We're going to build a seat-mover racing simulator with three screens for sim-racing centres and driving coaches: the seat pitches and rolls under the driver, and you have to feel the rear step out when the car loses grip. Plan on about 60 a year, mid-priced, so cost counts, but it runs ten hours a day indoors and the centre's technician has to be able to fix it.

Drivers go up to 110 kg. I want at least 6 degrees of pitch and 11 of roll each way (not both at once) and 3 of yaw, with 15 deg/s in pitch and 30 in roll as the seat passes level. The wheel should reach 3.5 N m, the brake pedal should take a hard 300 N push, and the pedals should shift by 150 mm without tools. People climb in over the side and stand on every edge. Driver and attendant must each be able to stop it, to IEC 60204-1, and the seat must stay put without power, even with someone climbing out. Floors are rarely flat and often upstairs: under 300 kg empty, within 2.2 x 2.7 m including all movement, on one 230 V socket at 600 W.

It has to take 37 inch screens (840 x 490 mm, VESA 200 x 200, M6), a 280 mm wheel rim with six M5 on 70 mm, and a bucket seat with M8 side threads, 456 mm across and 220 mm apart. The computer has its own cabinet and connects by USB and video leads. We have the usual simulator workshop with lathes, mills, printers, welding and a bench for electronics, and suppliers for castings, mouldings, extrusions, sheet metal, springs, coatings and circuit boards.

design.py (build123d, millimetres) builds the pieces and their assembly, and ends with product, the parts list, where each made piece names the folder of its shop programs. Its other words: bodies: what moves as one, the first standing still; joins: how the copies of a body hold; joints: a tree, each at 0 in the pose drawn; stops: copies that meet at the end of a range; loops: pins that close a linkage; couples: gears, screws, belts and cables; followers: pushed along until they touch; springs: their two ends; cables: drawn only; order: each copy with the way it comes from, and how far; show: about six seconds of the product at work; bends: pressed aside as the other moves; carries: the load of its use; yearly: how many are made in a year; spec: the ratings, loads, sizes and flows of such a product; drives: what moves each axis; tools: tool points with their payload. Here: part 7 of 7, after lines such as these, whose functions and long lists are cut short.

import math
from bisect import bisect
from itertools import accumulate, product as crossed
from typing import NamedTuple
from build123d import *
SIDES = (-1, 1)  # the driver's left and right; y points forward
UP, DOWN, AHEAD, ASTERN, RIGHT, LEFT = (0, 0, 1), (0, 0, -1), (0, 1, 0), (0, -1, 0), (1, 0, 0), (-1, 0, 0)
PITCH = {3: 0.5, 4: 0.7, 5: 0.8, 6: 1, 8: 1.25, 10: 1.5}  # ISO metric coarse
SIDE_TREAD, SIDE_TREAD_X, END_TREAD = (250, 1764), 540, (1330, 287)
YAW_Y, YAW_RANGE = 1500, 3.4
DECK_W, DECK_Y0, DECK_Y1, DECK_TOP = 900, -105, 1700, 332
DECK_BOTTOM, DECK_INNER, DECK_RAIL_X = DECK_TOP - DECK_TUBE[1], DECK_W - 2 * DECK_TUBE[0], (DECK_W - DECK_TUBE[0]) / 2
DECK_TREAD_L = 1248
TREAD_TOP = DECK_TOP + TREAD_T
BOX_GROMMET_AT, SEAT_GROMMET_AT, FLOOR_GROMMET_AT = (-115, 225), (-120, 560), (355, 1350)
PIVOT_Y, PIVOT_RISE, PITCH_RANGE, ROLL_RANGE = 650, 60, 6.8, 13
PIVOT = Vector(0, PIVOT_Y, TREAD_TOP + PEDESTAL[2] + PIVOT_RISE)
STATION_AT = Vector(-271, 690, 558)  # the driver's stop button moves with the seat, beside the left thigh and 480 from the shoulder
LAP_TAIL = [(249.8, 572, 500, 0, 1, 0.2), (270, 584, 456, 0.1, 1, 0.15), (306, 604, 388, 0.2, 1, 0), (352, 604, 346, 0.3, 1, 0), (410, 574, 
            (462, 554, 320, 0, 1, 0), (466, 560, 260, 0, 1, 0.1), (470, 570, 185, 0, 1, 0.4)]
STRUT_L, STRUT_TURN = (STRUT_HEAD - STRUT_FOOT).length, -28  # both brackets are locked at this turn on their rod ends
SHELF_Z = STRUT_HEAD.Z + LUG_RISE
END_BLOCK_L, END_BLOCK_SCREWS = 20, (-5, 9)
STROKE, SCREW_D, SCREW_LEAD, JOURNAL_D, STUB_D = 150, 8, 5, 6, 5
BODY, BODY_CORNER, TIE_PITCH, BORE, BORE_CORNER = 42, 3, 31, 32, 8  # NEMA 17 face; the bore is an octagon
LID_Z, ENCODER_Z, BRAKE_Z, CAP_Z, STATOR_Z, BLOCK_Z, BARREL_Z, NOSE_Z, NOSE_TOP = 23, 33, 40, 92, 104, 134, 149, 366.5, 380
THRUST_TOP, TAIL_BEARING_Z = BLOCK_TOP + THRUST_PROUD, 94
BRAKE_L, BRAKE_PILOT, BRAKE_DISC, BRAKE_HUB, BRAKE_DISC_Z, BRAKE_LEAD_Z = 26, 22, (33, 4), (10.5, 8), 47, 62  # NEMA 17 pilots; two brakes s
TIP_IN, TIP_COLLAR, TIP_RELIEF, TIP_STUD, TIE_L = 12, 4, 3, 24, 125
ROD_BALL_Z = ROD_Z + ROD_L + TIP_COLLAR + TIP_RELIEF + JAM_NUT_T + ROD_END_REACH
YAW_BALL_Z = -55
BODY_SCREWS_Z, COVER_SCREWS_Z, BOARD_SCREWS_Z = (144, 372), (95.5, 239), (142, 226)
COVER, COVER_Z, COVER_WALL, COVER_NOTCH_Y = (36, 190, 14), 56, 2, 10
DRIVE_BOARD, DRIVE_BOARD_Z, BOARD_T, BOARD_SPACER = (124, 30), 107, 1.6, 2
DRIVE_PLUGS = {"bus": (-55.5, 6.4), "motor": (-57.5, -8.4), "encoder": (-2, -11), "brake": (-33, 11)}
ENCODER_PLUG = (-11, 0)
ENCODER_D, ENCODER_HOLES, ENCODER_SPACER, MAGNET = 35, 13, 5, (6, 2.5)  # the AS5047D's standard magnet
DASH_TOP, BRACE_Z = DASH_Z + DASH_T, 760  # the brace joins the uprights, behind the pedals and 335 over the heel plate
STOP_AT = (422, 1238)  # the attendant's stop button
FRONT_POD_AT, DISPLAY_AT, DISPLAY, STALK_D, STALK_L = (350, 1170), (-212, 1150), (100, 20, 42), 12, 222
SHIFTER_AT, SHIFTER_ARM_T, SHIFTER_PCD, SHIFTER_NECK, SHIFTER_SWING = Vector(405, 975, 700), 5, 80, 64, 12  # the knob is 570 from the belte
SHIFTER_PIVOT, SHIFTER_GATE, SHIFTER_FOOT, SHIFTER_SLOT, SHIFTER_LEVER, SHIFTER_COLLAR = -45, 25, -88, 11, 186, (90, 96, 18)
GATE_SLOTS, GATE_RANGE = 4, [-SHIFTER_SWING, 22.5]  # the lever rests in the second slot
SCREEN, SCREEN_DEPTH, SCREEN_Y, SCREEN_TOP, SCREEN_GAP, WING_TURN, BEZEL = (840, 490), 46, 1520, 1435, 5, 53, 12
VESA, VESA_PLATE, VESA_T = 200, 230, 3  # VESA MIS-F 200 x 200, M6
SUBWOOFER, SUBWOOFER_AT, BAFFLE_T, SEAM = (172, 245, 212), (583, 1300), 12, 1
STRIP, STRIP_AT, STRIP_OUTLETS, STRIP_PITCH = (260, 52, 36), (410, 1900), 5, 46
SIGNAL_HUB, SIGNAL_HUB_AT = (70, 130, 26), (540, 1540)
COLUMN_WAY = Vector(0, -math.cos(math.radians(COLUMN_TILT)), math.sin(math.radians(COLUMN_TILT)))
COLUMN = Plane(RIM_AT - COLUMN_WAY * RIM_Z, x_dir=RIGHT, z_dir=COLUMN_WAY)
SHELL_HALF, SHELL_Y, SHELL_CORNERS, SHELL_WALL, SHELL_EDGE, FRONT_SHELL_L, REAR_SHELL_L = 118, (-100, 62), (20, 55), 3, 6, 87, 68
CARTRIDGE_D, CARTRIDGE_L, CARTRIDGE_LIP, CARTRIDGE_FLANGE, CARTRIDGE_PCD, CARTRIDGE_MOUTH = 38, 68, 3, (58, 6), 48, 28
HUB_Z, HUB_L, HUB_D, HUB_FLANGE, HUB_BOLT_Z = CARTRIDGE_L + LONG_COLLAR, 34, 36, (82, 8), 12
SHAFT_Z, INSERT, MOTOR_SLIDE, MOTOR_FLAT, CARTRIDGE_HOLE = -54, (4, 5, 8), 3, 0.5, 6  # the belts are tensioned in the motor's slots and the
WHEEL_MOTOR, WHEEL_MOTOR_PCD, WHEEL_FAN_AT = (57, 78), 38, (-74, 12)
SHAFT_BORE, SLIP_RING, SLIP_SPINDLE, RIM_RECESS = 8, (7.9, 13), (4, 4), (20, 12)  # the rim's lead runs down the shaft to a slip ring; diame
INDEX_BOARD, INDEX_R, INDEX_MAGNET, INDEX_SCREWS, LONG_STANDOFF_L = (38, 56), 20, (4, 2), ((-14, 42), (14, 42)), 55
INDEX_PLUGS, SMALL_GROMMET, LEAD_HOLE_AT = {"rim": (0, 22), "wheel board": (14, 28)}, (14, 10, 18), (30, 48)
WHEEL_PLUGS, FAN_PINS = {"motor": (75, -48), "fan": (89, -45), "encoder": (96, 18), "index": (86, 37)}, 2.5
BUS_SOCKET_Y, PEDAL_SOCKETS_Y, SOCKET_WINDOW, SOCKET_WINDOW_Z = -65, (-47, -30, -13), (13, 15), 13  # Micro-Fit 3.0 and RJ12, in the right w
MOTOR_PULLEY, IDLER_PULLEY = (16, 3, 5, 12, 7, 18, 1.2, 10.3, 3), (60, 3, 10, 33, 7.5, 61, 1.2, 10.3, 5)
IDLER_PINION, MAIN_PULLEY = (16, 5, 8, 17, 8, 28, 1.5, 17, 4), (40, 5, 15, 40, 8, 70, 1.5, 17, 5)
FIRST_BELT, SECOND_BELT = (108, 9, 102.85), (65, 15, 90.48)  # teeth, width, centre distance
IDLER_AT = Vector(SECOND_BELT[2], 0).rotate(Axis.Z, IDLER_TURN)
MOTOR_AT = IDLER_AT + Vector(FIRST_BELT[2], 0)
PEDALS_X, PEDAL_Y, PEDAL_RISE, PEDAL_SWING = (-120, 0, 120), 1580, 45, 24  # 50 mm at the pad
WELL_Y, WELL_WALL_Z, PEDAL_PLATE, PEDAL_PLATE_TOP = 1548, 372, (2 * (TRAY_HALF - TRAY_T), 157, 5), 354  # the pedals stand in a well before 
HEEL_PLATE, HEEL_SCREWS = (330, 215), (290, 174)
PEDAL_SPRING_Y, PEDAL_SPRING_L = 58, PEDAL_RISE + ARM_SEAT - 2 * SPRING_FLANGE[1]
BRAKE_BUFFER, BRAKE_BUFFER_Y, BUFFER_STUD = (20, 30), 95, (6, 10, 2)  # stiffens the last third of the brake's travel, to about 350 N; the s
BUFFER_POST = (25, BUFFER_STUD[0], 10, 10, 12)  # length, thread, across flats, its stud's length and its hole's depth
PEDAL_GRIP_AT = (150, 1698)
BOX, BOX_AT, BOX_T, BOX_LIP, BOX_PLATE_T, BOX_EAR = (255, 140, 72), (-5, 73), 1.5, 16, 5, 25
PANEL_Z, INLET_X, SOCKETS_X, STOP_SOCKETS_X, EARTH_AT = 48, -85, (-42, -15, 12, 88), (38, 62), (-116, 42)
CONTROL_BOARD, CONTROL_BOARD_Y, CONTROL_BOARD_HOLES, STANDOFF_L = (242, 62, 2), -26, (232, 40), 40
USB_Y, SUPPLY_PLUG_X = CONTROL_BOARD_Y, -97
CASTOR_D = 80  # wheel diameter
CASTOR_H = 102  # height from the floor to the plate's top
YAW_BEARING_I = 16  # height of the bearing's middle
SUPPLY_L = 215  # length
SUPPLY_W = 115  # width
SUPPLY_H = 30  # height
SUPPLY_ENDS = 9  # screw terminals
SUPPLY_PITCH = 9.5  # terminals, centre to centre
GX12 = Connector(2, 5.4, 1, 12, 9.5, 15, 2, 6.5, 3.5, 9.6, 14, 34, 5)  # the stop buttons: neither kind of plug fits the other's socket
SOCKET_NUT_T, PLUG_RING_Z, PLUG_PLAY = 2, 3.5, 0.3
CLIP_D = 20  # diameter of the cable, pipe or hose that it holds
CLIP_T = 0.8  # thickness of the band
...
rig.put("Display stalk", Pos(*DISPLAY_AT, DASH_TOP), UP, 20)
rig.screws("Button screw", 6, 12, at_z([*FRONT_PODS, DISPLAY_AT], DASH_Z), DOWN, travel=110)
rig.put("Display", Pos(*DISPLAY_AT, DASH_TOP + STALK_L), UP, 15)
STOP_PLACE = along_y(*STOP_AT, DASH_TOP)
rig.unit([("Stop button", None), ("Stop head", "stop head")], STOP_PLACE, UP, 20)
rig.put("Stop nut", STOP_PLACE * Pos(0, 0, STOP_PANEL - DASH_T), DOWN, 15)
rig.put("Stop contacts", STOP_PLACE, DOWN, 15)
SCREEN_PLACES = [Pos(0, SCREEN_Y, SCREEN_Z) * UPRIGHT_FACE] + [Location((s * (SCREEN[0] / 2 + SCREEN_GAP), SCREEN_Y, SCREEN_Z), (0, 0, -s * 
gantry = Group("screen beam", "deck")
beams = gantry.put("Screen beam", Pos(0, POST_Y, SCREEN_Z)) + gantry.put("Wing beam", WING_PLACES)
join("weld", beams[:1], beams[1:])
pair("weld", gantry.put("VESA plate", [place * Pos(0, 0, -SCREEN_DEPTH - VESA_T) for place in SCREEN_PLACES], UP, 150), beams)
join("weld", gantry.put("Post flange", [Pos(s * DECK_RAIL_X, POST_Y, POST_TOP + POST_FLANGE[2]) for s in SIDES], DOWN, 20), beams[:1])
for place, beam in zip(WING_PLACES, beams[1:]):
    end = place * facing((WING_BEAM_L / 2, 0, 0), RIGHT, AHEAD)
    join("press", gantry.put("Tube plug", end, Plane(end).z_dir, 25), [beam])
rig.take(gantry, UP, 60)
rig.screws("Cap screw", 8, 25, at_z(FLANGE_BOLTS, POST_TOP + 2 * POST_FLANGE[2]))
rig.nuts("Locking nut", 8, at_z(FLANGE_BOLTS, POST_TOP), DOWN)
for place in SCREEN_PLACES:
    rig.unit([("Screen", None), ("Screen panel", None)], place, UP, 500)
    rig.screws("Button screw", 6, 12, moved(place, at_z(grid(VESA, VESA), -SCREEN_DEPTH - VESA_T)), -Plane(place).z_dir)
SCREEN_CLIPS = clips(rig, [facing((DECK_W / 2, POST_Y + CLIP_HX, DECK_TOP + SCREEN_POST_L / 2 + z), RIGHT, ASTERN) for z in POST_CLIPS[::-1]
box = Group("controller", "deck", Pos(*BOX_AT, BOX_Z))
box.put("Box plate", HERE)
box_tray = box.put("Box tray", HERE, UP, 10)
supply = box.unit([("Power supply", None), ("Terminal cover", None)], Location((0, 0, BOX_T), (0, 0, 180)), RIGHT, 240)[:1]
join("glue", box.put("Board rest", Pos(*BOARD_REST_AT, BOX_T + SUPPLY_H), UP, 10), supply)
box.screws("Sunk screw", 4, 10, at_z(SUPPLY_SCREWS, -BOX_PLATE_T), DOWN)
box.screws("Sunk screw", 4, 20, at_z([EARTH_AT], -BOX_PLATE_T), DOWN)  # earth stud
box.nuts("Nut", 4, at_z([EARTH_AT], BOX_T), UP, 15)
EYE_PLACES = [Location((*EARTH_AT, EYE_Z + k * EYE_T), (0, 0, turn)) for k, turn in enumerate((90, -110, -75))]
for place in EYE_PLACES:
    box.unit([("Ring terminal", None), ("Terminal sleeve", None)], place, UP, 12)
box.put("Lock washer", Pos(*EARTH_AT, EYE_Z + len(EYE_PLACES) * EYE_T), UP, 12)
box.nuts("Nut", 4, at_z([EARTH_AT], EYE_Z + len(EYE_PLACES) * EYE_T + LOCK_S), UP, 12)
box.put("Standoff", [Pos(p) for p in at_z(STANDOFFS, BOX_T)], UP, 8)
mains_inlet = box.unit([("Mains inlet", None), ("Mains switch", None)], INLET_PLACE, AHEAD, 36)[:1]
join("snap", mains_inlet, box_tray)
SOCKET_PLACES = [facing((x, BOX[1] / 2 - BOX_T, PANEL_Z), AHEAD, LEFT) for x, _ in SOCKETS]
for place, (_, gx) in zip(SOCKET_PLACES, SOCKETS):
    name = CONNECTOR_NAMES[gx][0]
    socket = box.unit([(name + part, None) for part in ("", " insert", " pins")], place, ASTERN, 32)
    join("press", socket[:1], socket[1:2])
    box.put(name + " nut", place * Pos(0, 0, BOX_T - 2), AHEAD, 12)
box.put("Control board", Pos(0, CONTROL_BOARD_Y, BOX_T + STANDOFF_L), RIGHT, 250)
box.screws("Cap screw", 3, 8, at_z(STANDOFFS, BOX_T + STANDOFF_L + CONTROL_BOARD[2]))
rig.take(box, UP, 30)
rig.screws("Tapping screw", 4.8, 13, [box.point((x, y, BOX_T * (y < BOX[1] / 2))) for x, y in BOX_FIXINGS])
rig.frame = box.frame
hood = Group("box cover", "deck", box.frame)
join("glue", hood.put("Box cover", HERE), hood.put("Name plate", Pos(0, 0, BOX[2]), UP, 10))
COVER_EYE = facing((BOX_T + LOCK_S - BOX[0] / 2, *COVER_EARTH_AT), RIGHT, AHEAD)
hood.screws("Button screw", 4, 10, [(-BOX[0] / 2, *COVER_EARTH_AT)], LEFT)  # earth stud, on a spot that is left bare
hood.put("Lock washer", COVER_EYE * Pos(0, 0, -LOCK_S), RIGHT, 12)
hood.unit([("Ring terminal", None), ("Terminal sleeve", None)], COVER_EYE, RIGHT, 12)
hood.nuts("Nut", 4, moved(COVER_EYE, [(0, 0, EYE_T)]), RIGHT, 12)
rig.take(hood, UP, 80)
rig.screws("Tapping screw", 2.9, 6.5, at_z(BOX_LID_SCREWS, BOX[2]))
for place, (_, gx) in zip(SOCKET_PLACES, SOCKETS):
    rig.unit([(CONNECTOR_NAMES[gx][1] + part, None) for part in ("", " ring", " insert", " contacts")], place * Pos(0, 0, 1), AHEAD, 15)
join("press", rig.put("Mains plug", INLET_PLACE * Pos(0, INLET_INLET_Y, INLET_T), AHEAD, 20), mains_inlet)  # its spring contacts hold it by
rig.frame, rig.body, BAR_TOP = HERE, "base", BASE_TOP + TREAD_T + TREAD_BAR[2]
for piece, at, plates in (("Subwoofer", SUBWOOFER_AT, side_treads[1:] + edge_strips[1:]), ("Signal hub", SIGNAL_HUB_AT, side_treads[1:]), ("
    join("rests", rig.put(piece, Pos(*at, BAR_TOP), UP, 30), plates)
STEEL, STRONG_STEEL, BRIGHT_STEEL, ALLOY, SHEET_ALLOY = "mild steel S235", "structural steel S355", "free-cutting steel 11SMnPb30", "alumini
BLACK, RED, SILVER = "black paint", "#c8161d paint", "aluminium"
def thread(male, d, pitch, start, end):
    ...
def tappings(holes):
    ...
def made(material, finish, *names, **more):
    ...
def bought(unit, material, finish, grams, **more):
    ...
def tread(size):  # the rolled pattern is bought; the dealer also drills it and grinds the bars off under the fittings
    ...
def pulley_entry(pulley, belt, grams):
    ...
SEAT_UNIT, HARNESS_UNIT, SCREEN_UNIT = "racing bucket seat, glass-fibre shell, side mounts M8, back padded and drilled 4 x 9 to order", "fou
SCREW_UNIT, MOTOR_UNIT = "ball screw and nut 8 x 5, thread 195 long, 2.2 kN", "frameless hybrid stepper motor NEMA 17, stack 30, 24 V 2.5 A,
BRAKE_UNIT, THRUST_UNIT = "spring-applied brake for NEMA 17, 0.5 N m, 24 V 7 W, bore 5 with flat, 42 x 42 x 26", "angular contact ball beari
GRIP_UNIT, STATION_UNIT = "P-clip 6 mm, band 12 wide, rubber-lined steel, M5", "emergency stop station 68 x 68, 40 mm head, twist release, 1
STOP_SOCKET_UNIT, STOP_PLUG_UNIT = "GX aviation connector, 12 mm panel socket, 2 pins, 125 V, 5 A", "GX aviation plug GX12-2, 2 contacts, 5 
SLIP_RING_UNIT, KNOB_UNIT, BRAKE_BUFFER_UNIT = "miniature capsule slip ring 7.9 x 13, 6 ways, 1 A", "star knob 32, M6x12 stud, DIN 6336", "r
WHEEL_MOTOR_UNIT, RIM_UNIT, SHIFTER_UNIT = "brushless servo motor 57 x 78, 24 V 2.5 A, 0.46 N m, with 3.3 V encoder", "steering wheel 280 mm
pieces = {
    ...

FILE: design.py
    **made("acetal (POM)", "#e8d21e plastic", "Outrigger cone"),
    **made("acrylic", "white plastic", "Name plate"),
    **made("ASA", "black plastic", "Encoder lid"),
    **made("resin", "black plastic", "Front shell", "Rear shell"),
    **made("rubber NBR", "black rubber", "End buffer"),
    **made("spring steel", "blackened steel", "Pedal spring"),
    **made("FR4", "green plastic", "Drive board", "Encoder board", "Control board", "Wheel board", "Index board"),
    **made(STEEL, BLACK, "Long stringer", "Short stringer", "Tail rim", "Pedal rail", "Pedal plate"),
    **made(STEEL, "zinc steel", "Spreader plate"),
    **made("spring steel", "blackened steel", "Stiff spring"),
    **made("ASA", "black plastic", "Sensor collar"),
    **made(ALLOY, SILVER, "Encoder plate"),
    **made(STEEL, BLACK, "Stop shelf"),
    **made(BRIGHT_STEEL, "zinc steel", "Spring seat"),
    **made(SHEET_ALLOY, SILVER, "Edge strip"),

    **{name: {"bought": standard, **({"finish": "zinc steel"} if any(size in standard for size in (" M10", "7380 M5x10", " 4.8x")) else {})} for name, standard in FASTENERS.items()},
    **{f"{name} bearing {race} ring": {"bought": f"BEARING {number}"} for name, number in (("Tail", 625), ("Wheel", 6002)) for race in ("inner", "outer")},
    **{f"Thrust bearing {race} ring": bought(THRUST_UNIT, "bearing steel 100Cr6", "bright steel", grams) for race, grams in (("inner", 2), ("outer", 4.5))},
    "Wave washer": bought("wave spring washer for bearing 625, 15.6 x 12.8 x 0.2, 20 N", "spring steel", "bright steel", 0.098, flexible=True),
    "Castor": bought("fixed castor, polyurethane 80 x 30, plate 100 x 85, 120 kg", "zinc steel", "zinc steel", 311),
    "Castor wheel": bought("fixed castor, polyurethane 80 x 30, plate 100 x 85, 120 kg", "rubber", "black rubber", 154),
    "Foot stud": bought("levelling foot M10 x 40, base 40, 300 kg", "zinc steel", "zinc steel", 41.4, threads=[thread(True, 10, 1.5, (0, 0, 0), (0, 0, 40))]),
    "Foot": bought("levelling foot M10 x 40, base 40, 300 kg", "pa6", "black plastic", 8.0),
    "Yaw bearing housing": bought("flanged bearing unit UCF205, shaft 25, bolts 70 apart", "cast iron", "green paint", 640),
    "Yaw bearing outer ring": bought("flanged bearing unit UCF205, shaft 25, bolts 70 apart", "bearing steel 100Cr6 with rubber seals", "bright steel", 105),
    "Yaw bearing inner ring": bought("flanged bearing unit UCF205, shaft 25, bolts 70 apart", "bearing steel 100Cr6", "bright steel", 86),
    "Tube plug": bought("tube end plug or cap, plug for tube 50 x 50 x 1-2.5", "polyethylene", "black plastic", 14.3),
    "Needle cup": bought("closed needle bearing BK1212, 12 x 18 x 12", "case-hardened sheet steel", "bright steel", 6.05),
    "Needles": bought("closed needle bearing BK1212, 12 x 18 x 12", "bearing steel 100Cr6 needles in a steel cage", "bright steel", 4.95),
    "Rod end": bought("female rod end M10, right-hand, bore 10, 14 kN", "zinc steel", "zinc steel", 55.1, threads=[thread(False, 10, 1.5, (0, 0, -43), (0, 0, -23))]),
    "Rod end ball": bought("female rod end M10, right-hand, bore 10, 14 kN", "bearing steel", "chrome", 16.9),
    "Rod bush": bought("wrapped composite bush 12 x 14 x 10", "mild steel strip with sintered bronze and PTFE lining", "tin-plated steel", 3.06),
    "Wiper": bought("rod wiper seal 12 x 20 x 5, polyurethane, for an open seat", "polyurethane 93 shore a", "blue", 0.97),
    "Pedal bush": bought("flanged composite bush 10 x 12 x 7, flange 18", "mild steel strip with sintered bronze and PTFE lining", "tin-plated steel", 2.87),
    "Fan": bought("axial fan 40 x 40 x 10, 24 V, 11 m3/h", "pbt, glass-filled", "black plastic", 9.9),
    "Fan rotor": bought("axial fan 40 x 40 x 10, 24 V, 11 m3/h", "pbt, glass-filled, on a steel ring magnet", "dark grey plastic", 6.8),
    "Fan leads": bought("axial fan 40 x 40 x 10, 24 V, 11 m3/h", "copper wire in pvc", "red and black plastic", 0.17),
    "Power supply": bought("enclosed power supply 24 V 350 W, 14.6 A, 215 x 115 x 30", "aluminium", "aluminium", 760, threads=[thread(False, 4, 0.7, (-75, -25, 0), (-75, -25, 4)), thread(False, 4, 0.7, (-75, 25, 0), (-75, 25, 4)), thread(False, 4, 0.7, (75, -25, 0), (75, -25, 4)), thread(False, 4, 0.7, (75, 25, 0), (75, 25, 4))]),
    "Terminal cover": bought("enclosed power supply 24 V 350 W, 14.6 A, 215 x 115 x 30", "pc", "clear", 2.6),
    "Mains inlet": bought("IEC appliance inlet with switch and fuse, C14, 10 A, snap-in, 1.5 mm", "pa6", "black plastic", 27),
    "Mains switch": bought("IEC appliance inlet with switch and fuse, C14, 10 A, snap-in, 1.5 mm", "pc", "red plastic", 1.5),
    "Socket": bought("GX aviation connector, 16 mm panel socket, 4 pins, 125 V, 5 A", "zinc alloy, nickel plated", "nickel", 9.6, threads=[thread(True, 16, 1, (0, 0, 0), (0, 0, 11.5))]),
    "Socket insert": bought("GX aviation connector, 16 mm panel socket, 4 pins, 125 V, 5 A", "phenolic", "black plastic", 1.2),
    "Socket pins": bought("GX aviation connector, 16 mm panel socket, 4 pins, 125 V, 5 A", "brass, silver plated", "brass", 1.02),
    "Socket nut": bought("GX aviation connector, 16 mm panel socket, 4 pins, 125 V, 5 A", "brass, nickel plated", "nickel", 1.4, threads=[thread(False, 16, 1, (0, 0, 2), (0, 0, 4))]),
    "Plug": bought("GX aviation plug GX16-4, 4 contacts, 7 mm cable, 200 V, 5 A", "zinc alloy, nickel plated", "nickel", 15.2),
    "Plug ring": bought("GX aviation plug GX16-4, 4 contacts, 7 mm cable, 200 V, 5 A", "zinc alloy, nickel plated", "nickel", 5.8, threads=[thread(False, 16, 1, (0, 0, 3.5), (0, 0, 12.1))]),
    "Plug insert": bought("GX aviation plug GX16-4, 4 contacts, 7 mm cable, 200 V, 5 A", "phenolic", "black plastic", 1.5),
    "Plug contacts": bought("GX aviation plug GX16-4, 4 contacts, 7 mm cable, 200 V, 5 A", "brass, silver plated", "brass", 1.11),
    "Stop socket": bought(STOP_SOCKET_UNIT, "zinc alloy, nickel plated", "nickel", 5.2, threads=[thread(True, GX12.thread, 1, (0, 0, 0), (0, 0, GX12.front))]),
    "Stop socket insert": bought(STOP_SOCKET_UNIT, "phenolic", "black plastic", 0.6),
    "Stop socket pins": bought(STOP_SOCKET_UNIT, "brass, silver plated", "brass", 0.2),
    "Stop socket nut": bought(STOP_SOCKET_UNIT, "brass, nickel plated", "nickel", 1, threads=[thread(False, GX12.thread, 1, (0, 0, 2), (0, 0, 2 + SOCKET_NUT_T))]),
    "Stop plug": bought(STOP_PLUG_UNIT, "zinc alloy, nickel plated", "nickel", 7.9),
    "Stop plug ring": bought(STOP_PLUG_UNIT, "zinc alloy, nickel plated", "nickel", 3.6, threads=[thread(False, GX12.thread, 1, (0, 0, PLUG_RING_Z), (0, 0, GX12.front + 0.6))]),
    "Stop plug insert": bought(STOP_PLUG_UNIT, "phenolic", "black plastic", 0.6),
    "Stop plug contacts": bought(STOP_PLUG_UNIT, "brass, silver plated", "brass", 0.24),
    "Ring terminal": bought("crimp ring terminal M4, red, 0.5-1.5 mm2", "copper, tinned", "tin", 0.56),
    "Terminal sleeve": bought("crimp ring terminal M4, red, 0.5-1.5 mm2", "pvc", "blue plastic", 0.08),
    "Cable clip": bought("long-legged P-clip 20 mm, band 12 wide, rubber-lined steel, M5", "zinc steel", "zinc steel", 7.7),
    "Clip liner": bought("long-legged P-clip 20 mm, band 12 wide, rubber-lined steel, M5", "rubber", "black rubber", 2.1, flexible=True),
    "Lock washer": bought("spring lock washer M4, DIN 127 B, 4.1 x 7.6 x 0.9", "zinc steel", "zinc steel", 0.186),
    "Stop button": bought("emergency stop button 22 mm, 40 mm head, twist release, 1 NC", "pa6", "black plastic", 14, threads=[thread(True, 22, 1.5, (0, 0, -13), (0, 0, -0.5))]),
    "Stop head": bought("emergency stop button 22 mm, 40 mm head, twist release, 1 NC", "pa6", "red plastic", 14),
    "Stop nut": bought("emergency stop button 22 mm, 40 mm head, twist release, 1 NC", "pa6", "grey plastic", 4, threads=[thread(False, 22, 1.5, (0, 0, -8.1), (0, 0, -2.0))]),
    "Stop contacts": bought("emergency stop button 22 mm, 40 mm head, twist release, 1 NC", "pa6", "grey plastic", 17),
    "Stop station": bought(STATION_UNIT, "abs", "grey plastic", 60, threads=[thread(False, STATION_ENTRY[0], 1.5, *[(0, y - STATION_A / 2, STATION_BASE_H / 2) for y in (0, STATION_ENTRY[1])])]),
    "Stop station lid": bought(STATION_UNIT, "abs", "yellow plastic", 54),
    "Stop station head": bought(STATION_UNIT, "pa6", "red plastic", 14),
    "Cable gland": {"bought": f"GLAND M{STATION_ENTRY[0]}"},
    "Encoder magnet": {"bought": f"MAGNET {MAGNET[0]}x{MAGNET[1]}"},  # magnetised across its diameter
    "Index magnet": {"bought": f"MAGNET {INDEX_MAGNET[0]}x{INDEX_MAGNET[1]}"},  # magnetised along its axis
    "Insert": {"bought": f"INSERT M{INSERT[0]}x{INSERT[2]}"},
    "Stop pin": bought("slotted spring pin ISO 8752 8 x 32, heavy duty", "spring steel", "blackened steel", 7.6),
    "Trunnion": bought("hardened dowel pin ISO 8734 12 x 30", "bearing steel 100Cr6", "ground steel", 26.5),
    "Tie screw": bought("long tie screw for stepper motors, M3 x 125, socket head", "steel", "blackened steel", 6.8, threads=[thread(True, 3, PITCH[3], (0, 0, 18 - TIE_L), (0, 0, -TIE_L))]),
    "Thrust shim": bought("composite thrust washer 12 x 24 x 1.5", "mild steel strip with sintered bronze and PTFE lining", "tin-plated steel", 3.8),
    "Large washer": bought("large washer ISO 7093 M10, 10.5 x 30 x 2.5", "zinc steel", "zinc steel", 12),
    "Grommet": bought("snap bushing for a 20 mm hole in a 3 mm panel", "pa6", "black plastic", 1.1, flexible=True),
    "Small grommet": bought("snap bushing for a 14 mm hole in a 5 mm panel, bore 10", "pa6", "black plastic", 0.7, flexible=True),
    "Wide grommet": bought("snap bushing for a 50 mm hole in a 3 mm panel, bore 42", "pa6", "black plastic", 4.2, flexible=True),
    "Cord grip": bought(GRIP_UNIT, "zinc steel", "zinc steel", 4.4),
    "Grip liner": bought(GRIP_UNIT, "rubber", "black rubber", 0.7, flexible=True),
    "Board rest": bought("self-adhesive nylon board support 10 x 10", "pa6", "white plastic", 0.9),
    "Board spacer": bought("nylon spacer sleeve 3.2 x 6 x 2", "pa6", "white plastic", 0.05),
    "Cover spacer": bought("nylon spacer sleeve 3.2 x 6 x 12", "pa6", "white plastic", 0.27),
    "Encoder spacer": bought("nylon spacer sleeve 3.2 x 6 x 5", "pa6", "white plastic", 0.12),
    **{name: bought(f"hexagon standoff M3 x {length}, male and female", "brass", "nickel", length / 5, threads=[thread(True, 3, PITCH[3], (0, 0, 0), (0, 0, -6)), thread(False, 3, PITCH[3], (0, 0, length), (0, 0, length - 8))])
       for name, length in (("Standoff", STANDOFF_L), ("Long standoff", LONG_STANDOFF_L))},
    "Buffer post": bought(f"hexagon standoff M{BUFFER_POST[1]} x {BUFFER_POST[0]}, male and female", "zinc steel", "zinc steel", 16,
                          threads=[thread(True, BUFFER_POST[1], 1, (0, 0, 0), (0, 0, -BUFFER_POST[3])), thread(False, BUFFER_POST[1], 1, (0, 0, BUFFER_POST[0]), (0, 0, BUFFER_POST[0] - BUFFER_POST[4]))]),
    "Slip ring": bought(SLIP_RING_UNIT, "ABS", "black plastic", 1.5),
    "Slip ring spindle": bought(SLIP_RING_UNIT, "ABS", "black plastic", 0.5),
    "Star knob": bought(KNOB_UNIT, "pa6, glass-filled", "black plastic", 9),
    "Star knob stud": bought(KNOB_UNIT, "zinc steel", "zinc steel", 5.8, threads=[thread(True, STAR_KNOB_THREAD, STAR_KNOB_PITCH, (0, 0, 0), (0, 0, -STAR_KNOB_STUD))]),
    "Brake buffer": bought(BRAKE_BUFFER_UNIT, "rubber", "black rubber", 10),
    "Brake buffer stud": bought(BRAKE_BUFFER_UNIT, "zinc steel", "zinc steel", 7, threads=[thread(True, BUFFER_STUD[0], PITCH[BUFFER_STUD[0]], (0, 0, 0), (0, 0, -BUFFER_STUD[1]))]),
    "Side tread": tread(SIDE_TREAD), "End tread": tread(END_TREAD), "Deck tread": tread((DECK_W, DECK_TREAD_L)), "Heel plate": tread(HEEL_PLATE),
    "Ball screw": bought(SCREW_UNIT, "bearing steel", "bright steel", 92, threads=[thread(True, JOURNAL_D, PITCH[6], (0, 0, STUB_TOP), (0, 0, ROTOR_Z + 2))]),
    "Ball nut": bought(SCREW_UNIT, "bearing steel", "grey steel", 55),
    "Stator": bought(MOTOR_UNIT, "laminated steel", "black paint", 200),
    "Windings": bought(MOTOR_UNIT, "copper", "copper", 50),
    "Rotor": bought(MOTOR_UNIT, "laminated steel", "grey steel", 72),
    "Holding brake": bought(BRAKE_UNIT, "steel", "black paint", 230),
    "Brake disc": bought(BRAKE_UNIT, "steel hub, aluminium disc with linings", "grey steel", 13),

    "Wheel motor": bought(WHEEL_MOTOR_UNIT, "steel", "aluminium", 880, threads=tappings([Bore((x, y, 0), UP, 4, 8) for x, y in WHEEL_MOTOR_SCREWS])),
    "Wheel motor shaft": bought(WHEEL_MOTOR_UNIT, "steel", "ground steel", 11),
    "Motor pulley": pulley_entry(MOTOR_PULLEY, FIRST_BELT, 6), "Idler pulley": pulley_entry(IDLER_PULLEY, FIRST_BELT, 99),
    "Idler pinion": pulley_entry(IDLER_PINION, SECOND_BELT, 26), "Main pulley": pulley_entry(MAIN_PULLEY, SECOND_BELT, 175),
    "First belt": bought("timing belt round-tooth 3 mm, 9 wide, endless, 324 long, 108 teeth", "rubber", "black rubber", 6),
    "Second belt": bought("timing belt round-tooth 5 mm, 15 wide, endless, 325 long, 65 teeth", "rubber", "black rubber", 16),
    "Rim": bought(RIM_UNIT, "polyurethane on a steel core", "black rubber", 950),
    "Paddle": bought(RIM_UNIT, "aluminium", "aluminium", 35),
    "Shifter": bought(SHIFTER_UNIT, "aluminium", "chrome", 900, threads=tappings([Bore((x, y, 0), UP, 5, 10) for x, y in SHIFTER_SCREWS])),
    "Shifter collar": bought(SHIFTER_UNIT, "ABS", "black plastic", 17),
    "Shifter gimbal": bought(SHIFTER_UNIT, "steel", "bright steel", 35),
    "Gear lever": bought(SHIFTER_UNIT, "steel", "chrome", 350),
    "Seat shell": bought(SEAT_UNIT, "glass-fibre laminate", "gloss black paint", 7500, threads=tappings(seat_threads())),
    "Seat cushion": bought("cushion for the bucket seat, back and base in one, with hook-and-loop tape", "foam", "black fabric", 600),
    "Head cushion": bought(SEAT_UNIT, "foam", "black fabric", 90),
    "Head cover": bought(SEAT_UNIT, "fabric", "dark grey fabric", 50),
    **{name: bought(HARNESS_UNIT, "fabric", "#e01b22 fabric", grams) for name, grams in (("Left strap", 110), ("Right strap", 130), ("Left lap strap", 22), ("Right lap strap", 22),
                                                                                      ("Left lap loop", 35), ("Right lap loop", 35), ("Lap tail", 38))},
    **{name: bought(HARNESS_UNIT, "steel", "zinc steel", grams) for name, grams in (("Anchor plate", 55), ("Shoulder adjuster", 55), ("Chest adjuster", 55), ("Lap adjuster", 55), ("Tongue", 45), ("Buckle", 300))},
    "Screen": bought(SCREEN_UNIT, "ABS", "black plastic", 3400, threads=tappings([Bore((x, y, -SCREEN_DEPTH), UP, 6, 12) for x, y in grid(VESA, VESA)])),
    "Screen panel": bought(SCREEN_UNIT, "glass", "#c3d0f4 plastic", 2600),
    "Speaker": bought("satellite speaker 4 ohm 8 W, M6 socket", "ABS", "black plastic", 400, threads=tappings([Bore((0, 0, 0), UP, 6, 12)])),
    "Subwoofer": bought("active subwoofer 230 V 50 W with amplifier for four satellites", "MDF", "dark grey paint", 3000),
    "Socket strip": bought("socket strip, five outlets, 230 V 16 A, with earth stud, cord and plug", "ABS", "white plastic", 330),
    "Signal hub": bought("USB and video hub, 5 V 3 W", "aluminium", "black plastic", 200),
    "Mains plug": bought("cord connector IEC 60320 C13, 10 A, moulded on 3 x 1 mm2", "PVC", "black plastic", 25),
    "Display": bought("USB shift light display 5 V", "ABS", "black plastic", 90, threads=[thread(True, 6, PITCH[6], (0, 0, 0), (0, 0, -10))]),
}

CYLINDERS = {"yaw": (yaw_drive, "base", "deck", YAW_BALL_Z), **{side: (strut, "deck", "seat", ROD_BALL_Z - STRUT_L) for side, strut in STRUTS.items()}}
SLIDES = {"yaw": "yaw push", "left": "left strut", "right": "right strut"}
BALL_RANGE = {"tilt": [-12, 12], "lean": [-12, 12], "turn": [-5, 5]}


def hinge(name, on, moves, at, axis, travel=None, **more):
    return {"name": name, "type": "hinge", "on": on, "moves": moves, "at": at, "axis": axis, **({"range": travel} if travel else {}), **more}


joints = [hinge("yaw", "base", "deck", (0, YAW_Y, YAW_BEARING_Z + YAW_BEARING_I), UP, [-YAW_RANGE, YAW_RANGE]),
          hinge("pitch", "deck", "cross", PIVOT, RIGHT, [-PITCH_RANGE, PITCH_RANGE]),
          hinge("roll", "cross", "seat", PIVOT, AHEAD, [-ROLL_RANGE, ROLL_RANGE])]
loops, couples, stops, drives = [], [], [], []
for k, (name, (unit, foot_body, head_body, foot)) in enumerate(CYLINDERS.items(), 1):
    axis, slide = unit.way(UP), SLIDES[name]
    joints += [{"name": name + " foot", "type": "ball", "on": foot_body, "moves": name + " cylinder", "at": unit.point((0, 0, foot)), "axis": axis, "range": BALL_RANGE},
               {"name": slide, "type": "slide", "on": name + " cylinder", "moves": name + " rod", "at": unit.point((0, 0, NOSE_Z)), "axis": axis, "range": [-STROKE / 2, STROKE / 2]},
               hinge(name + " screw", name + " cylinder", name + " screw", unit.point((0, 0, THRUST_TOP)), axis)]
    loops.append({"between": [name + " rod", head_body], "type": "ball", "at": unit.point((0, 0, ROD_BALL_Z)), "axis": axis})
    couples.append({"follows": name + " screw", "drive": slide, "ratio": -360 / SCREW_LEAD, "between": [f"Ball screw-{k}", f"Ball nut-{k}"], "unit": True})
    stops += [{"joint": slide, "at": -STROKE / 2, "between": [f"Ball nut-{k}", f"End buffer-{2 * k - 1}"]}, {"joint": slide, "at": STROKE / 2, "between": [f"Rod holder-{k}", f"End buffer-{2 * k}"]}]
    # 0.29 N m at 1.9 A and 0.36 N m at the board's limit of 2.3 A, on a lead of 5 mm at 90%. About 270 N are left at 100 mm/s and 120 N at 200 mm/s;
    # the heaviest driver asks 200 N at full roll, so the top speed is reached only about the middle of the stroke. Getting in over the side, that driver
    # puts 420 N on a strut with the seat level, 570 N at full roll and 750 N when also 200 mm ahead of the pivot; the two brakes hold 1.4 kN
    drives.append({"joint": slide, "by": [f"Stator-{k}", f"Rotor-{k}"], "rated": 330, "peak": 400, "speed": 200, "brake": True})
joints += [hinge(name, "deck", name, (place * Pos(0, 0, CASTOR_D / 2 - CASTOR_H)).position, Plane(place).y_dir) for name, place in zip(CASTOR_NAMES, CASTOR_PLACES)]
joints += [hinge("steering", "deck", "wheel", wheel.point((0, 0, CARTRIDGE_L / 2)), COLUMN_WAY, [-540, 540]),
           hinge("idler", "deck", "idler", wheel.point(IDLER_AT + Vector(0, 0, CARTRIDGE_L / 2)), COLUMN_WAY),
           hinge("wheel motor", "deck", "wheel motor", wheel.point(MOTOR_AT + Vector(0, 0, 20)), COLUMN_WAY)]
couples += [{"follows": "idler", "drive": "steering", "between": ["Idler pinion-1", "Main pulley-1"], "belt": "Second belt-1"},
            {"follows": "wheel motor", "drive": "idler", "between": ["Motor pulley-1", "Idler pulley-1"], "belt": "First belt-1"}]
# 0.46 N m at 2.5 A, through 60 : 16 and 40 : 16 at 95% each. The controller ends the range; no lead winds up beyond it, and the index gives straight ahead in every turn
drives.append({"joint": "steering", "by": ["Wheel motor-1", "Wheel motor shaft-1"], "rated": 2.5, "peak": 3.9, "speed": 790, "brake": False})
for k, (name, x) in enumerate(PEDALS.items(), 1):
    joints.append(hinge(name, "deck", name, (x, PEDAL_Y, PEDAL_Z), LEFT, [0, PEDAL_SWING]))
    stops += [{"joint": name, "at": end, "between": [f"Pedal arm-{k}", f"Stop pin-{k}"]} for end in (0, PEDAL_SWING)]
joints += [hinge("gear", "deck", "gimbal", GEAR_PIVOT, LEFT, [-SHIFTER_SWING, SHIFTER_SWING], holds_by=["Shifter-1", "Shifter gimbal-1"]),
           hinge("gate", "gimbal", "gear lever", GEAR_PIVOT, AHEAD, GATE_RANGE, holds_by=["Shifter gimbal-1", "Gear lever-1"]),
           {"name": "stop", "type": "slide", "on": "deck", "moves": "stop head", "at": (*STOP_AT, DASH_TOP + STOP_RISE), "axis": DOWN, "range": [0, STOP_TRAVEL], "holds_by": ["Stop button-1", "Stop head-1"]},
           {"name": "seat stop", "type": "slide", "on": "seat", "moves": "seat stop head", "at": STATION_AT + Vector(0, 0, STATION_H + STOP_RISE), "axis": DOWN, "range": [0, STOP_TRAVEL],
            "holds_by": ["Stop station lid-1", "Stop station head-1"]}]
joints.append(hinge("lap tail", "seat", "lap tail", LAP_TAIL[0][:3], AHEAD, [-40, 0], flexes="Lap tail-1"))
stops += [{"joint": name, "at": end, "between": ["Gear lever-1", "Shifter-1"]} for name, ends in (("gear", (-SHIFTER_SWING, SHIFTER_SWING)), ("gate", GATE_RANGE)) for end in ends]

# Electrics. The computer stands in a cabinet of its own and is left out: the hub's lead to it and the mains cord end beside the base.
#   230 V, 16 A: socket strip -> three screens (0.3 A each), subwoofer (0.3 A) and, through the fused and switched inlet, the power supply (1.8 A).
#                Earth goes to a stud of its own in the box, and on to one in its cover; a wire runs from the strip to the base frame, and another from there past the yaw bearing to the deck.
#   24 V, 14.6 A: power supply -> control board: relay K1, then a 3 A fuse and a GX16 socket for each of the four drives (10.5 A in all at the peak, with the brakes).
#                 What the motors feed back is burnt by the control board's brake chopper: from 26 V, 8.25 ohm, 82 W in bursts and 28 W on average.
#                 If it conducts for over 2 s the controller drops K1, and a thermal cut-off between its resistors opens at 150 C whatever else has failed.
#   3.3 V, 0.15 A: a step-down converter on the control board, each drive board and the wheel board, for their logic and sensors.
#   Left, right and yaw stepper (2.3 A a phase at most): the two current-regulated bridges of the drive board on its cylinder, by the motor lead.
#   Their encoders: the same board, by SPI on the encoder lead. Power and RS-485 come by one bus cable each. A cylinder homes slowly against its lower end buffer.
#   Their holding brakes (two to a cylinder, 24 V, 0.6 A together): a switched output of the same board, by the brake lead. A brake is open only while its drive runs a session; it closes
#                within 20 ms for getting in and out, after a stop, on a fault and on loss of mains.
#   Wheel motor (brushless, 2.5 A), its encoder and the fan (0.05 A): the wheel board, by the fourth bus cable. Three pedal encoders: the same board, by SPI on a lead and socket each.
#   Paddles and buttons: the rim's lead, the slip ring and the index board, whose Hall switch marks straight ahead; one lead goes on to the wheel board.
#   Stop buttons, on the seat and on the dash: their break contacts lie in series with the coil of K1, by a GX12 socket each. The drives brake at once,
#                and K1 falls within 0.4 s, which closes the holding brakes (IEC 60204-1, stop category 1); the computer has to arm the relay again.
#   Bus cables: +24 V, ground, A and B lie on pins 1, 2, 3 and 4 of the control board's J3 to J6, of each GX16 and of the wheel board's J1.
#                The three cylinders' cables are crossed: the same cores end on pins 4, 3, 1 and 2 of the drive board's J1
#   RS-485 and USB: a TVS array stands right behind each of their sockets, on the control board, each drive board and the wheel board
#   Four speakers: the amplifier in the subwoofer. Screens, shifter, display, subwoofer and control board: the signal hub.
# A cable is drawn as one strand, with its cores and its small plugs left out
def cable(d, *legs, finish="black rubber"):
    """Each leg: a body, the frame of its points, and the points."""
    marks = [(body, (place * Pos(p)).position) for body, place, *points in legs for p in points]
    ways = [(marks[min(k + 1, len(marks) - 1)][1] - at).normalized() if k == 0 else (at - marks[k - 1][1]).normalized() for k, (_, at) in enumerate(marks)]
    return {"d": d, "finish": finish, "through": [[body, at, (way + after).normalized()] for (body, at), way, after in zip(marks, ways, ways[1:] + ways[-1:])]}


def from_plug(k):
    return "deck", box.frame * SOCKET_PLACES[k], (0, 0, SOCKETS[k][1].front + 2.5), *[(0, 0, SOCKETS[k][1].plug_l + z) for z in (1, 12)]


def down_through(at, dx, dy=0):
    return "deck", Pos(at[0] + dx, at[1] + dy, TREAD_TOP), (0, 0, 14), (0, 0, -24)


def up_through(at, dx, dy=0):
    return "deck", Pos(at[0] + dx, at[1] + dy, TREAD_TOP), (0, 0, -24), (0, 0, 14)


def in_clips(places, slot, slots=6, way=1):
    """A leg for each clip; each cable has its own slot round the bundle."""
    strand = Vector(0, 0, CLIP_T + CLIP_LINER + CLIP_D / 2) + Vector(6.4, 0).rotate(Axis.Y, 360 * slot / slots)
    return [("deck", clip, *[strand + Vector(0, way * y) for y in (-25, 0, 25)]) for clip in places]


def to_hub(port):
    return "base", Pos(SIGNAL_HUB_AT[0] + SIGNAL_HUB[0] / 2, SIGNAL_HUB_AT[1] + 16 * port, BAR_TOP + SIGNAL_HUB[2] / 2), (55, 30, 6), (20, 0, 0), (-8, 0, 0)


def to_strip(outlet):
    return "base", Pos(STRIP_AT[0] + STRIP_PITCH * outlet, STRIP_AT[1], BAR_TOP + STRIP[2]), (15, -45, 35), (0, -8, 20), (0, 0, -16)


def to_subwoofer(k):
    return "base", Pos(SUBWOOFER_AT[0] + 20 * k, SUBWOOFER_AT[1] + SUBWOOFER[1] / 2, BAR_TOP + 110), (10, 50, 20), (0, 20, 0), (0, 0, 0)


def at_plug(board, name):
    """A point before a plug of the drive board: the bus and motor plugs face its end, the others upward."""
    x, y = DRIVE_PLUGS[name]
    return "deck", board, (x - 4, y, BOARD_T + (3 if name == "bus" else 1.5)) if name in ("bus", "motor") else (x, y, BOARD_T + 4.5)


def to_wheel_plug(name, high, pin=0):
    return "deck", COLUMN.location * Pos(*WHEEL_PLUGS[name], ENCODER_SPACER + BOARD_T + high), (pin, 0, 6), (pin, 0, 0)


def to_wheel_socket(y):
    return "deck", COLUMN.location * Pos(SHELL_HALF, y, SOCKET_WINDOW_Z - 1), (30, 0, 0), (8, 0, 0), (-6, 0, 0)


ON_DECK, UNDER_DECK, WHITE = ("deck", HERE), DECK_BOTTOM - 6, "white plastic"
IN_WHEEL, IN_BOX = ("deck", COLUMN.location), ("deck", box.frame)
BUS_ROUTES = {
    "yaw": (from_plug(1), (*ON_DECK, (-46, 228, 384), (-95, 236, 374)), down_through(BOX_GROMMET_AT, -6, 11), (*ON_DECK, (-140, 280, UNDER_DECK), (-200, 345, 262), (-300, 365, 225), (-350, 320, 212))),
    "left": (from_plug(0), (*ON_DECK, (-70, 262, 356), (-160, 272, 342), (-222, 195, 350), (-226, 140, 440), (-252, 44, 553))),
    "right": (from_plug(3), (*ON_DECK, (62, 235, 400), (50, 215, 450), (122, 160, 514), (240, 81, 553)))}
GRIP_X, NOTCH_X = -BODY / 2 - CLIP_T - CLIP_LINER - GRIP_D / 2, -(BODY + COVER_NOTCH) / 2
BUS_ENTRY = [(x, COVER_NOTCH_Y, z) for x, z in ((GRIP_X - 3, -24), (GRIP_X, -4), (GRIP_X, END_BLOCK_L / 2), (GRIP_X, END_BLOCK_L + 2), (NOTCH_X - 0.2, COVER_Z - 10), (NOTCH_X, COVER_Z - 1), (NOTCH_X, COVER_Z + 6))]
cables = []

for k, (name, (unit, *_)) in enumerate(CYLINDERS.items()):
    board, inside = PLACES["Drive board"][k], (name + " cylinder", unit.frame)
    bus, motor, encoder, brake = ((inside[0], *at_plug(board, plug)[1:]) for plug in DRIVE_PLUGS)
    cables += [cable(GRIP_D, *BUS_ROUTES[name], (*inside, *BUS_ENTRY), bus),
               *[cable(1.6, (inside[0], unit.frame * Pos(0, s, 0), (-15.5, 0, STATOR_Z - 2.2), (-22, -1, STATOR_Z - 2.4), (-27, -5, STATOR_Z - 1)), (inside[0], Pos(unit.way((0, s, 0))) * board, motor[2])) for s in SIDES],  # a pair for each phase
               cable(1.5, (*inside, (ENCODER_PLUG[0] - 2, 0, ENCODER_Z - 4), (-21, 0, ENCODER_Z - 4), (-26, -5, ENCODER_Z + 2), *[(-22.5, -COVER_NOTCH_Y, COVER_Z + z) for z in (-6, 0, 5)], (-31, -13, DRIVE_BOARD_Z),
                           (-30.5, -13, DRIVE_BOARD_Z + 46)), encoder),
               *[cable(1, (inside[0], unit.frame * Pos(0, s / 2 + aside, 0), (-BODY / 2 + 1, 0, z), (-25, 0, z), (-31, 4.5, COVER_SCREWS_Z[0] - 2), (-31.8, 5, DRIVE_BOARD_Z), (-31.8, 9, DRIVE_BOARD_Z + 21)),
                       (inside[0], Pos(unit.way((0, s / 2 + aside, 0))) * board, brake[2]), finish=finish)
                 for aside, z in ((0, BRAKE_LEAD_Z + BRAKE_L), (2, BRAKE_LEAD_Z)) for s, finish in zip(SIDES, ("black plastic", "red plastic"))]]

# Wheel base, pedals and stop buttons
cables += [cable(6, from_plug(2), (*ON_DECK, (-22, 234, 378), (-76, 238, 372)), down_through(BOX_GROMMET_AT, 12, 9), (*ON_DECK, (-72, 290, UNDER_DECK), (-10, 390, UNDER_DECK - 4)), *in_clips(DECK_CLIPS, 3),
                 (*ON_DECK, (120, 1325, 270), (300, 1345, UNDER_DECK)), up_through(FLOOR_GROMMET_AT, -3), (*ON_DECK, (400, 1336, 500)), *in_clips(UPRIGHT_CLIPS, 0, 8, -1),
                 (*ON_DECK, (392, 1336, 765), (352, 1318, 812), (282, 1250, 838), (222, 1222, DASH_TOP), (192, 1192, 956)), to_wheel_socket(BUS_SOCKET_Y)),
           cable(4, from_plug(4), (*ON_DECK, (2, 242, 374), (-84, 246, 368)), down_through(BOX_GROMMET_AT, 3, 15), (*ON_DECK, (-78, 298, UNDER_DECK - 6), (-12, 396, UNDER_DECK - 10)), *in_clips(DECK_CLIPS, 4),
                 (*ON_DECK, (118, 1332, 264), (306, 1352, UNDER_DECK - 4)), up_through(FLOOR_GROMMET_AT, 3), (*ON_DECK, (392, 1340, 500)), *in_clips(UPRIGHT_CLIPS, 4, 8, -1),
                 (*ON_DECK, (394, 1342, 775), (382, 1322, 818), (356, 1276, 836), (354, 1246, 860)), ("deck", STOP_PLACE, (0, 38, 7 - STOP_DEEP), (0, 15, 8 - STOP_DEEP))),
           cable(4, from_plug(5), (*ON_DECK, (24, 250, 368), (-90, 256, 362), (-122, 244, 362)), down_through(BOX_GROMMET_AT, -14, 3), (*ON_DECK, (-124, 290, UNDER_DECK), (-120, 440, UNDER_DECK - 6), (-120, 530, UNDER_DECK - 4)),
                 up_through(SEAT_GROMMET_AT, 0, 4.5), (*ON_DECK, (-150, 580, 385)), ("seat", HERE, (-215, 600, 412), (-262, 604, 455), (-274, 596, 530)),
                 ("seat", GLAND_PLACE, *[(0, 0, z) for z in (GLAND_H + 14, GLAND_H, 0, (STOP_BLOCK_L - STATION_A) / 2)])),
           cable(3, (*IN_WHEEL, (MOTOR_AT.X + WHEEL_MOTOR[0] / 2 - 1, MOTOR_AT.Y, 44), (71, -52, 38)), to_wheel_plug("motor", 11)),
           cable(2, (*IN_WHEEL, (MOTOR_AT.X + 18, MOTOR_AT.Y, WHEEL_MOTOR[1] - 6), (80, -44, 68), (95, 8, 38)), to_wheel_plug("encoder", 4.5)),
           *[cable(1, ("deck", COLUMN.location * Pos(s / 2, 0, s / 2), (WHEEL_FAN_AT[0], WHEEL_FAN_AT[1] - 31, 2), (-48, -14, 18), (-28, 30, 20), (40, 34, 22), (84, 0, 26), (89, -36, 25)), to_wheel_plug("fan", 4.5, s * FAN_PINS / 2), finish=finish)
             for s, finish in zip(SIDES, ("black plastic", "red plastic"))],
           cable(2.5, ("wheel", COLUMN.location, *[(0, 0, z) for z in (SLIP_RING_Z + SLIP_RING[1], CARTRIDGE_L, HUB_Z + HUB_L + RIM_RECESS[1])])),
           cable(1.2, (*IN_WHEEL, *[(0, y, SLIP_RING_Z - SLIP_SPINDLE[1] - z) for y, z in ((0, 0), (0.2, 1.5), (2, 5), (6, 6.5), (13, 3), (INDEX_PLUGS["rim"][1] - 2, 1))])),
           cable(2, (*IN_WHEEL, (INDEX_PLUGS["wheel board"][0] + 2, INDEX_PLUGS["wheel board"][1], INDEX_Z - 1.5), (27, 31, INDEX_Z - 1), (33, 44, -45), (*LEAD_HOLE_AT, -18), (*LEAD_HOLE_AT, 6), (45, 44, 26), (76, 38, 27)),
                 to_wheel_plug("index", 4.5))]
for k, (x, socket) in enumerate(zip(PEDALS_X, PEDAL_SOCKETS_Y)):  # beyond the grip they lie in a loop that follows the tray
    strand = Vector(*PEDAL_GRIP_AT, PEDAL_PLATE_TOP + CLIP_T + CLIP_LINER + GRIP_D / 2) + Vector(0, 1.5).rotate(Axis.X, 120 * k)
    cables.append(cable(3, ("deck", PLACES["Encoder board"][3 + k], *[(ENCODER_PLUG[0] - run, 0, -2) for run in (2, 20)]),
                        (*ON_DECK, (x - 24, 1665, 372), (x + 5, strand.Y - 2, strand.Z), *[strand + Vector(run, 0) for run in (-10, 0, 28)], (240 + 4 * k, 1690, 350), (272 + 4 * k, 1640, 340), (284 + 4 * k, 1560, 339),
                         (294 + 4 * k, 1480, 339), (308 + 4 * k, 1434, 348), (350 + 4 * k, 1385, 385), (400 + 4 * k, 1340, 530)),
                        *in_clips(UPRIGHT_CLIPS, 3 - k, 8, -1), (*ON_DECK, (382 - 4 * k, 1333, 765), (334 - 6 * k, 1316, 808), (250, 1246, 845 + 4 * k), (208, 1214 + 6 * k, DASH_TOP), (184, 1192 + 4 * k, 970 + 14 * k)), to_wheel_socket(socket)))

# Inside the box
LIVE, NEUTRAL, EARTH = "brown plastic", "blue plastic", "#8fbf26 plastic"
TERMINALS = [(-SUPPLY_L / 2 + 6, SUPPLY_W / 2 - 3 - (k + 0.5) * SUPPLY_PITCH, BOX_T + SUPPLY_H - 11) for k in range(SUPPLY_ENDS)]  # L, N, earth, three minus, three plus
EYE_WAYS = [eye_way(place) for place in EYE_PLACES]
BOARD_EDGE = CONTROL_BOARD_Y + CONTROL_BOARD[1] / 2
cables += [cable(2.4, (*IN_BOX, *points), finish=finish) for finish, *points in (
    (LIVE, (-100.5, 39, 55), (-97, 25, 57), (-78, 25, 55), (-74.5, 39, 52)),
    (NEUTRAL, (-100.5, 39, 41), (-97, 26, 39), (-78, 26, 41), (-74.5, 39, 44)),
    (LIVE, (-67.5, 39, 52), (-74, 17, 60), (-108, 20, 60), (-120, 50, 44), (-117, 53, 23), TERMINALS[0]),
    (NEUTRAL, (-67.5, 39, 44), (-74, 15, 50), (-110, 17, 52), (-121, 34, 37), (-116, 40, 22), TERMINALS[1]),
    (EARTH, (-96.5, 39, 48), (-104, 26, 47), (-119, 22, 32), (-123, 14, 17), *EYE_WAYS[1]),
    (EARTH, *EYE_WAYS[2][::-1], (-112, 10, 12), (-119, 4, 22), (-121, 18, 34), (-117, 42, 42), (-118, 40, 58), *eye_way(COVER_EYE)),
    (EARTH, *EYE_WAYS[0][::-1], (-122, 60, 14), (-121, 38, 15), (-114, 31, 21), TERMINALS[2]),
    ("black plastic", TERMINALS[4], (-117, 14, 26), (-108, 22, 38), (-95, 16, 47), (SUPPLY_PLUG_X + 2.5, BOARD_EDGE - 2, 47)),
    ("red plastic", TERMINALS[6], (-110, -5, 20), (-112, 8, 21), (-120, 16, 33), (-105, 15, 46), (SUPPLY_PLUG_X - 2.5, BOARD_EDGE - 2, 47)))]
cables += [cable(4, (*IN_BOX, (x, BOX[1] / 2 - BOX_T - gx.back - gx.cup, PANEL_Z), (x, 30, PANEL_Z - 1), (x, BOARD_EDGE - 2, PANEL_Z - 2))) for x, gx in SOCKETS]

# From the deck to the base, in slack loops beside the yaw pivot
cables += [cable(7, ("deck", PLACES["Mains plug"][0], (0, 0, 36), (0, 0, 50)), (*ON_DECK, (-108, 218, 377)), down_through(BOX_GROMMET_AT, 3), (*ON_DECK, (-86, 296, UNDER_DECK - 4), (-5, 400, UNDER_DECK - 6)),
                 *in_clips(DECK_CLIPS, 0), (*ON_DECK, (-70, 1370, UNDER_DECK - 8), (-90, 1560, UNDER_DECK - 10), (-85, 1640, UNDER_DECK - 12)), ("base", HERE, (20, 1800, 190), (240, 1810, 180)), to_strip(-2)),
           cable(4, (*IN_BOX, (-CONTROL_BOARD[0] / 2, USB_Y, USB_Z), (-150, USB_Y, USB_Z), (-170, 30, 15), (-150, 118, 24)), down_through(BOX_GROMMET_AT, -11, -5),
                 (*ON_DECK, (-92, 304, UNDER_DECK - 8), (-4, 408, UNDER_DECK - 13)), *in_clips(DECK_CLIPS, 5), (*ON_DECK, (130, 1380, 262), (400, 1440, 258)), ("base", HERE, (540, 1455, 205), (640, 1470, 195)), to_hub(-3)),
           cable(2.4, ("base", HERE, *BASE_EARTH[0][::-1], (60, 1400, 185), (88, 1440, 215)), (*ON_DECK, (82, 1468, 255), *DECK_EARTH[0]), finish=EARTH),
           cable(2.4, ("base", HERE, *BASE_EARTH[1][::-1], (-70, 1405, 172), (-110, 1500, 164), (-80, 1700, 164), (100, 1850, 165), (245, 1898, 170), (STRIP_AT[0] - STRIP[0] / 2, STRIP_AT[1], BAR_TOP + 14)), finish=EARTH),
           cable(4, ("deck", Pos(SHIFTER_AT), (0, 0, SHIFTER_FOOT), (4, 14, SHIFTER_FOOT - 22), (20, 70, SHIFTER_FOOT - 8)), ("deck", SHIFTER_GRIP, *[(0, y, CLIP_T + CLIP_LINER + GRIP_D / 2) for y in (-25, 0, 25)]),
                 (*ON_DECK, (460, 1260, 612), (470, 1360, 500), (490, 1460, 400)), ("base", HERE, (610, 1500, 260)), to_hub(-2)),
           cable(3, (*ON_DECK, (DISPLAY_AT[0], DISPLAY_AT[1] + DISPLAY[1] / 2, DASH_TOP + STALK_L + 10), (-212, 1176, 1100), (-212, 1200, 950), (-205, 1225, 880), (-100, 1255, 845), (300, 1340, 835), (392, 1342, 750)),
                 *in_clips(UPRIGHT_CLIPS, 5, 8), (*ON_DECK, (420, 1355, 530), (478, 1465, 440)), ("base", HERE, (615, 1520, 270)), to_hub(-1)),
           cable(4, (*to_subwoofer(3)[:2], *to_subwoofer(3)[:1:-1]), ("base", HERE, (665, 1530, 235)), to_hub(0)),
           cable(6, (*to_subwoofer(-3)[:2], *to_subwoofer(-3)[:1:-1]), ("base", HERE, (560, 1630, 215), (600, 1720, 168), (560, 1810, 185)), to_strip(2))]
SCREEN_ROUTES = ([(250, 1635, 1010), (455, 1640, 990)], [(-440, 1640, 1040), (0, 1640, 1060), (300, 1640, 1020), (455, 1640, 1000)], [(540, 1600, 990)])
for k, (place, route) in enumerate(zip(SCREEN_PLACES, SCREEN_ROUTES)):
    for d, shift, finish, end in ((6, 0, "black rubber", to_strip(k - 1)), (5, 8, WHITE, to_hub(k + 1))):
        cables.append(cable(d, ("deck", place, (2 * shift, -130, -SCREEN_DEPTH), (2 * shift, -150, -SCREEN_DEPTH - 30)), ("deck", Pos(shift, 7 * k, 0), *route),
                            *in_clips(SCREEN_CLIPS, 2 * k + bool(shift)), ("base", Pos(35 * k, -8 * shift - 20 * k, 0), (540, 1760, 300), (570 - 10 * k, 1840, 215)), end, finish=finish))
for s in SIDES:
    cables += [cable(3, (*ON_DECK, (s * 334, 1206, DASH_TOP + 14), (s * 290, 1226, DASH_TOP + 20), (s * 262, 1226, 890), (s * 245, 1240, 852), (s * 130 + 160, 1262, 838), (375, 1344 + 2 * s, 800)),
                     *in_clips(UPRIGHT_CLIPS, 6.5 + s / 2, 8), (*ON_DECK, (428, 1352 + 2 * s, 535), (475, 1450 + 4 * s, 450)), to_subwoofer(s / 2 + 1.5)),
               cable(3, ("seat", HERE, (s * 200, 262, SHELF_Z + 16), (s * 200, 248, SHELF_Z), (s * 190, 300, 1060), (s * 165, 352, 930), (s * 110, 392, 680), (s * 40, 425, 530), (s * 10 - 40, 490, 450)),
                     (*ON_DECK, (s * 4 - 160, 520, 400)), down_through(SEAT_GROMMET_AT, 3 * s, -2), (*ON_DECK, (s * 4 - 90, 610, UNDER_DECK), (s * 4 + 5, 665, UNDER_DECK)), *in_clips(DECK_CLIPS[1:], 1.5 + s / 2),
                     (*ON_DECK, (s * 4 + 130, 1362, UNDER_DECK - 2), (430, 1450 + 4 * s, 266)), to_subwoofer(s / 2 - 0.5))]
cables += [cable(8, ("base", HERE, (STRIP_AT[0] + STRIP[0] / 2, STRIP_AT[1], BAR_TOP + 14), (600, 1925, 185), (660, 1990, 168), (600, 2050, 166), (575, 1950, 185), (680, 1780, 175), (728, 1690, 168), (750, 1640, 100), (770, 1560, 10), (830, 1450, 4))),
           cable(5, ("base", HERE, (SIGNAL_HUB_AT[0], SIGNAL_HUB_AT[1] + SIGNAL_HUB[1] / 2, BAR_TOP + 13), (560, 1680, 170), (636, 1820, 168), (690, 1760, 185), (740, 1640, 200), (785, 1595, 130), (750, 1630, 8), (830, 1560, 2.5)), finish=WHITE)]

product = {
    "name": "Seat-mover racing simulator with three screens",
    "yearly": 60,
    "pieces": pieces,
    "bodies": BODIES,
    "joins": JOINS,
    "joints": joints,
    "loops": loops,
    "couples": couples,
    "stops": stops,
    "drives": drives,
    "tools": [{"on": "Seat shell-1", "at": (0, PIVOT_Y + 25, 760), "payload_kg": 110}],  # the driver, balanced over the cross joint
    "springs": [{"copy": spring, "from": ["deck", (*at, SPRING_Z)], "to": [name, (*at, SPRING_Z + PEDAL_SPRING_L)]} for spring, name, at in zip(SPRINGS, PEDALS, SPRING_SEATS)],
    "bends": [["Brake buffer-1", "Pedal arm-2"]],
    "followers": [{"joint": "lap tail", "between": ["Lap tail-1", "Deck tread-1"], "toward": 1}],  # the spare webbing lies on the deck by its weight
    "cables": cables,
    "order": rig.steps,
    "show": [{"move": {"throttle": PEDAL_SWING, "left strut": -62, "right strut": -62}, "seconds": 1},
             {"move": {"throttle": 0, "brake": 20, "clutch": PEDAL_SWING, "gear": 12, "left strut": 62, "right strut": 62}, "seconds": 1.2},
             {"move": {"brake": 0, "clutch": 0, "steering": 280, "left strut": -55, "right strut": 55, "yaw push": 65}, "seconds": 1.3},
             {"move": {"throttle": 15, "gear": -12, "steering": -280, "left strut": 55, "right strut": -55, "yaw push": -65}, "seconds": 1.5},
             {"move": {"throttle": 0, "gear": 0, "steering": 0, "left strut": 0, "right strut": 0, "yaw push": 0}, "seconds": 1}],
    "carries": [{"on": ["Seat shell-1"], "newtons": 1100}],
    "spec": {"grams": 230000, "volts": 230, "watts": 600, "mates": [["VESA plate-1", "VESA 200"], ["Wheel hub-1", "PCD 70"]]},
}
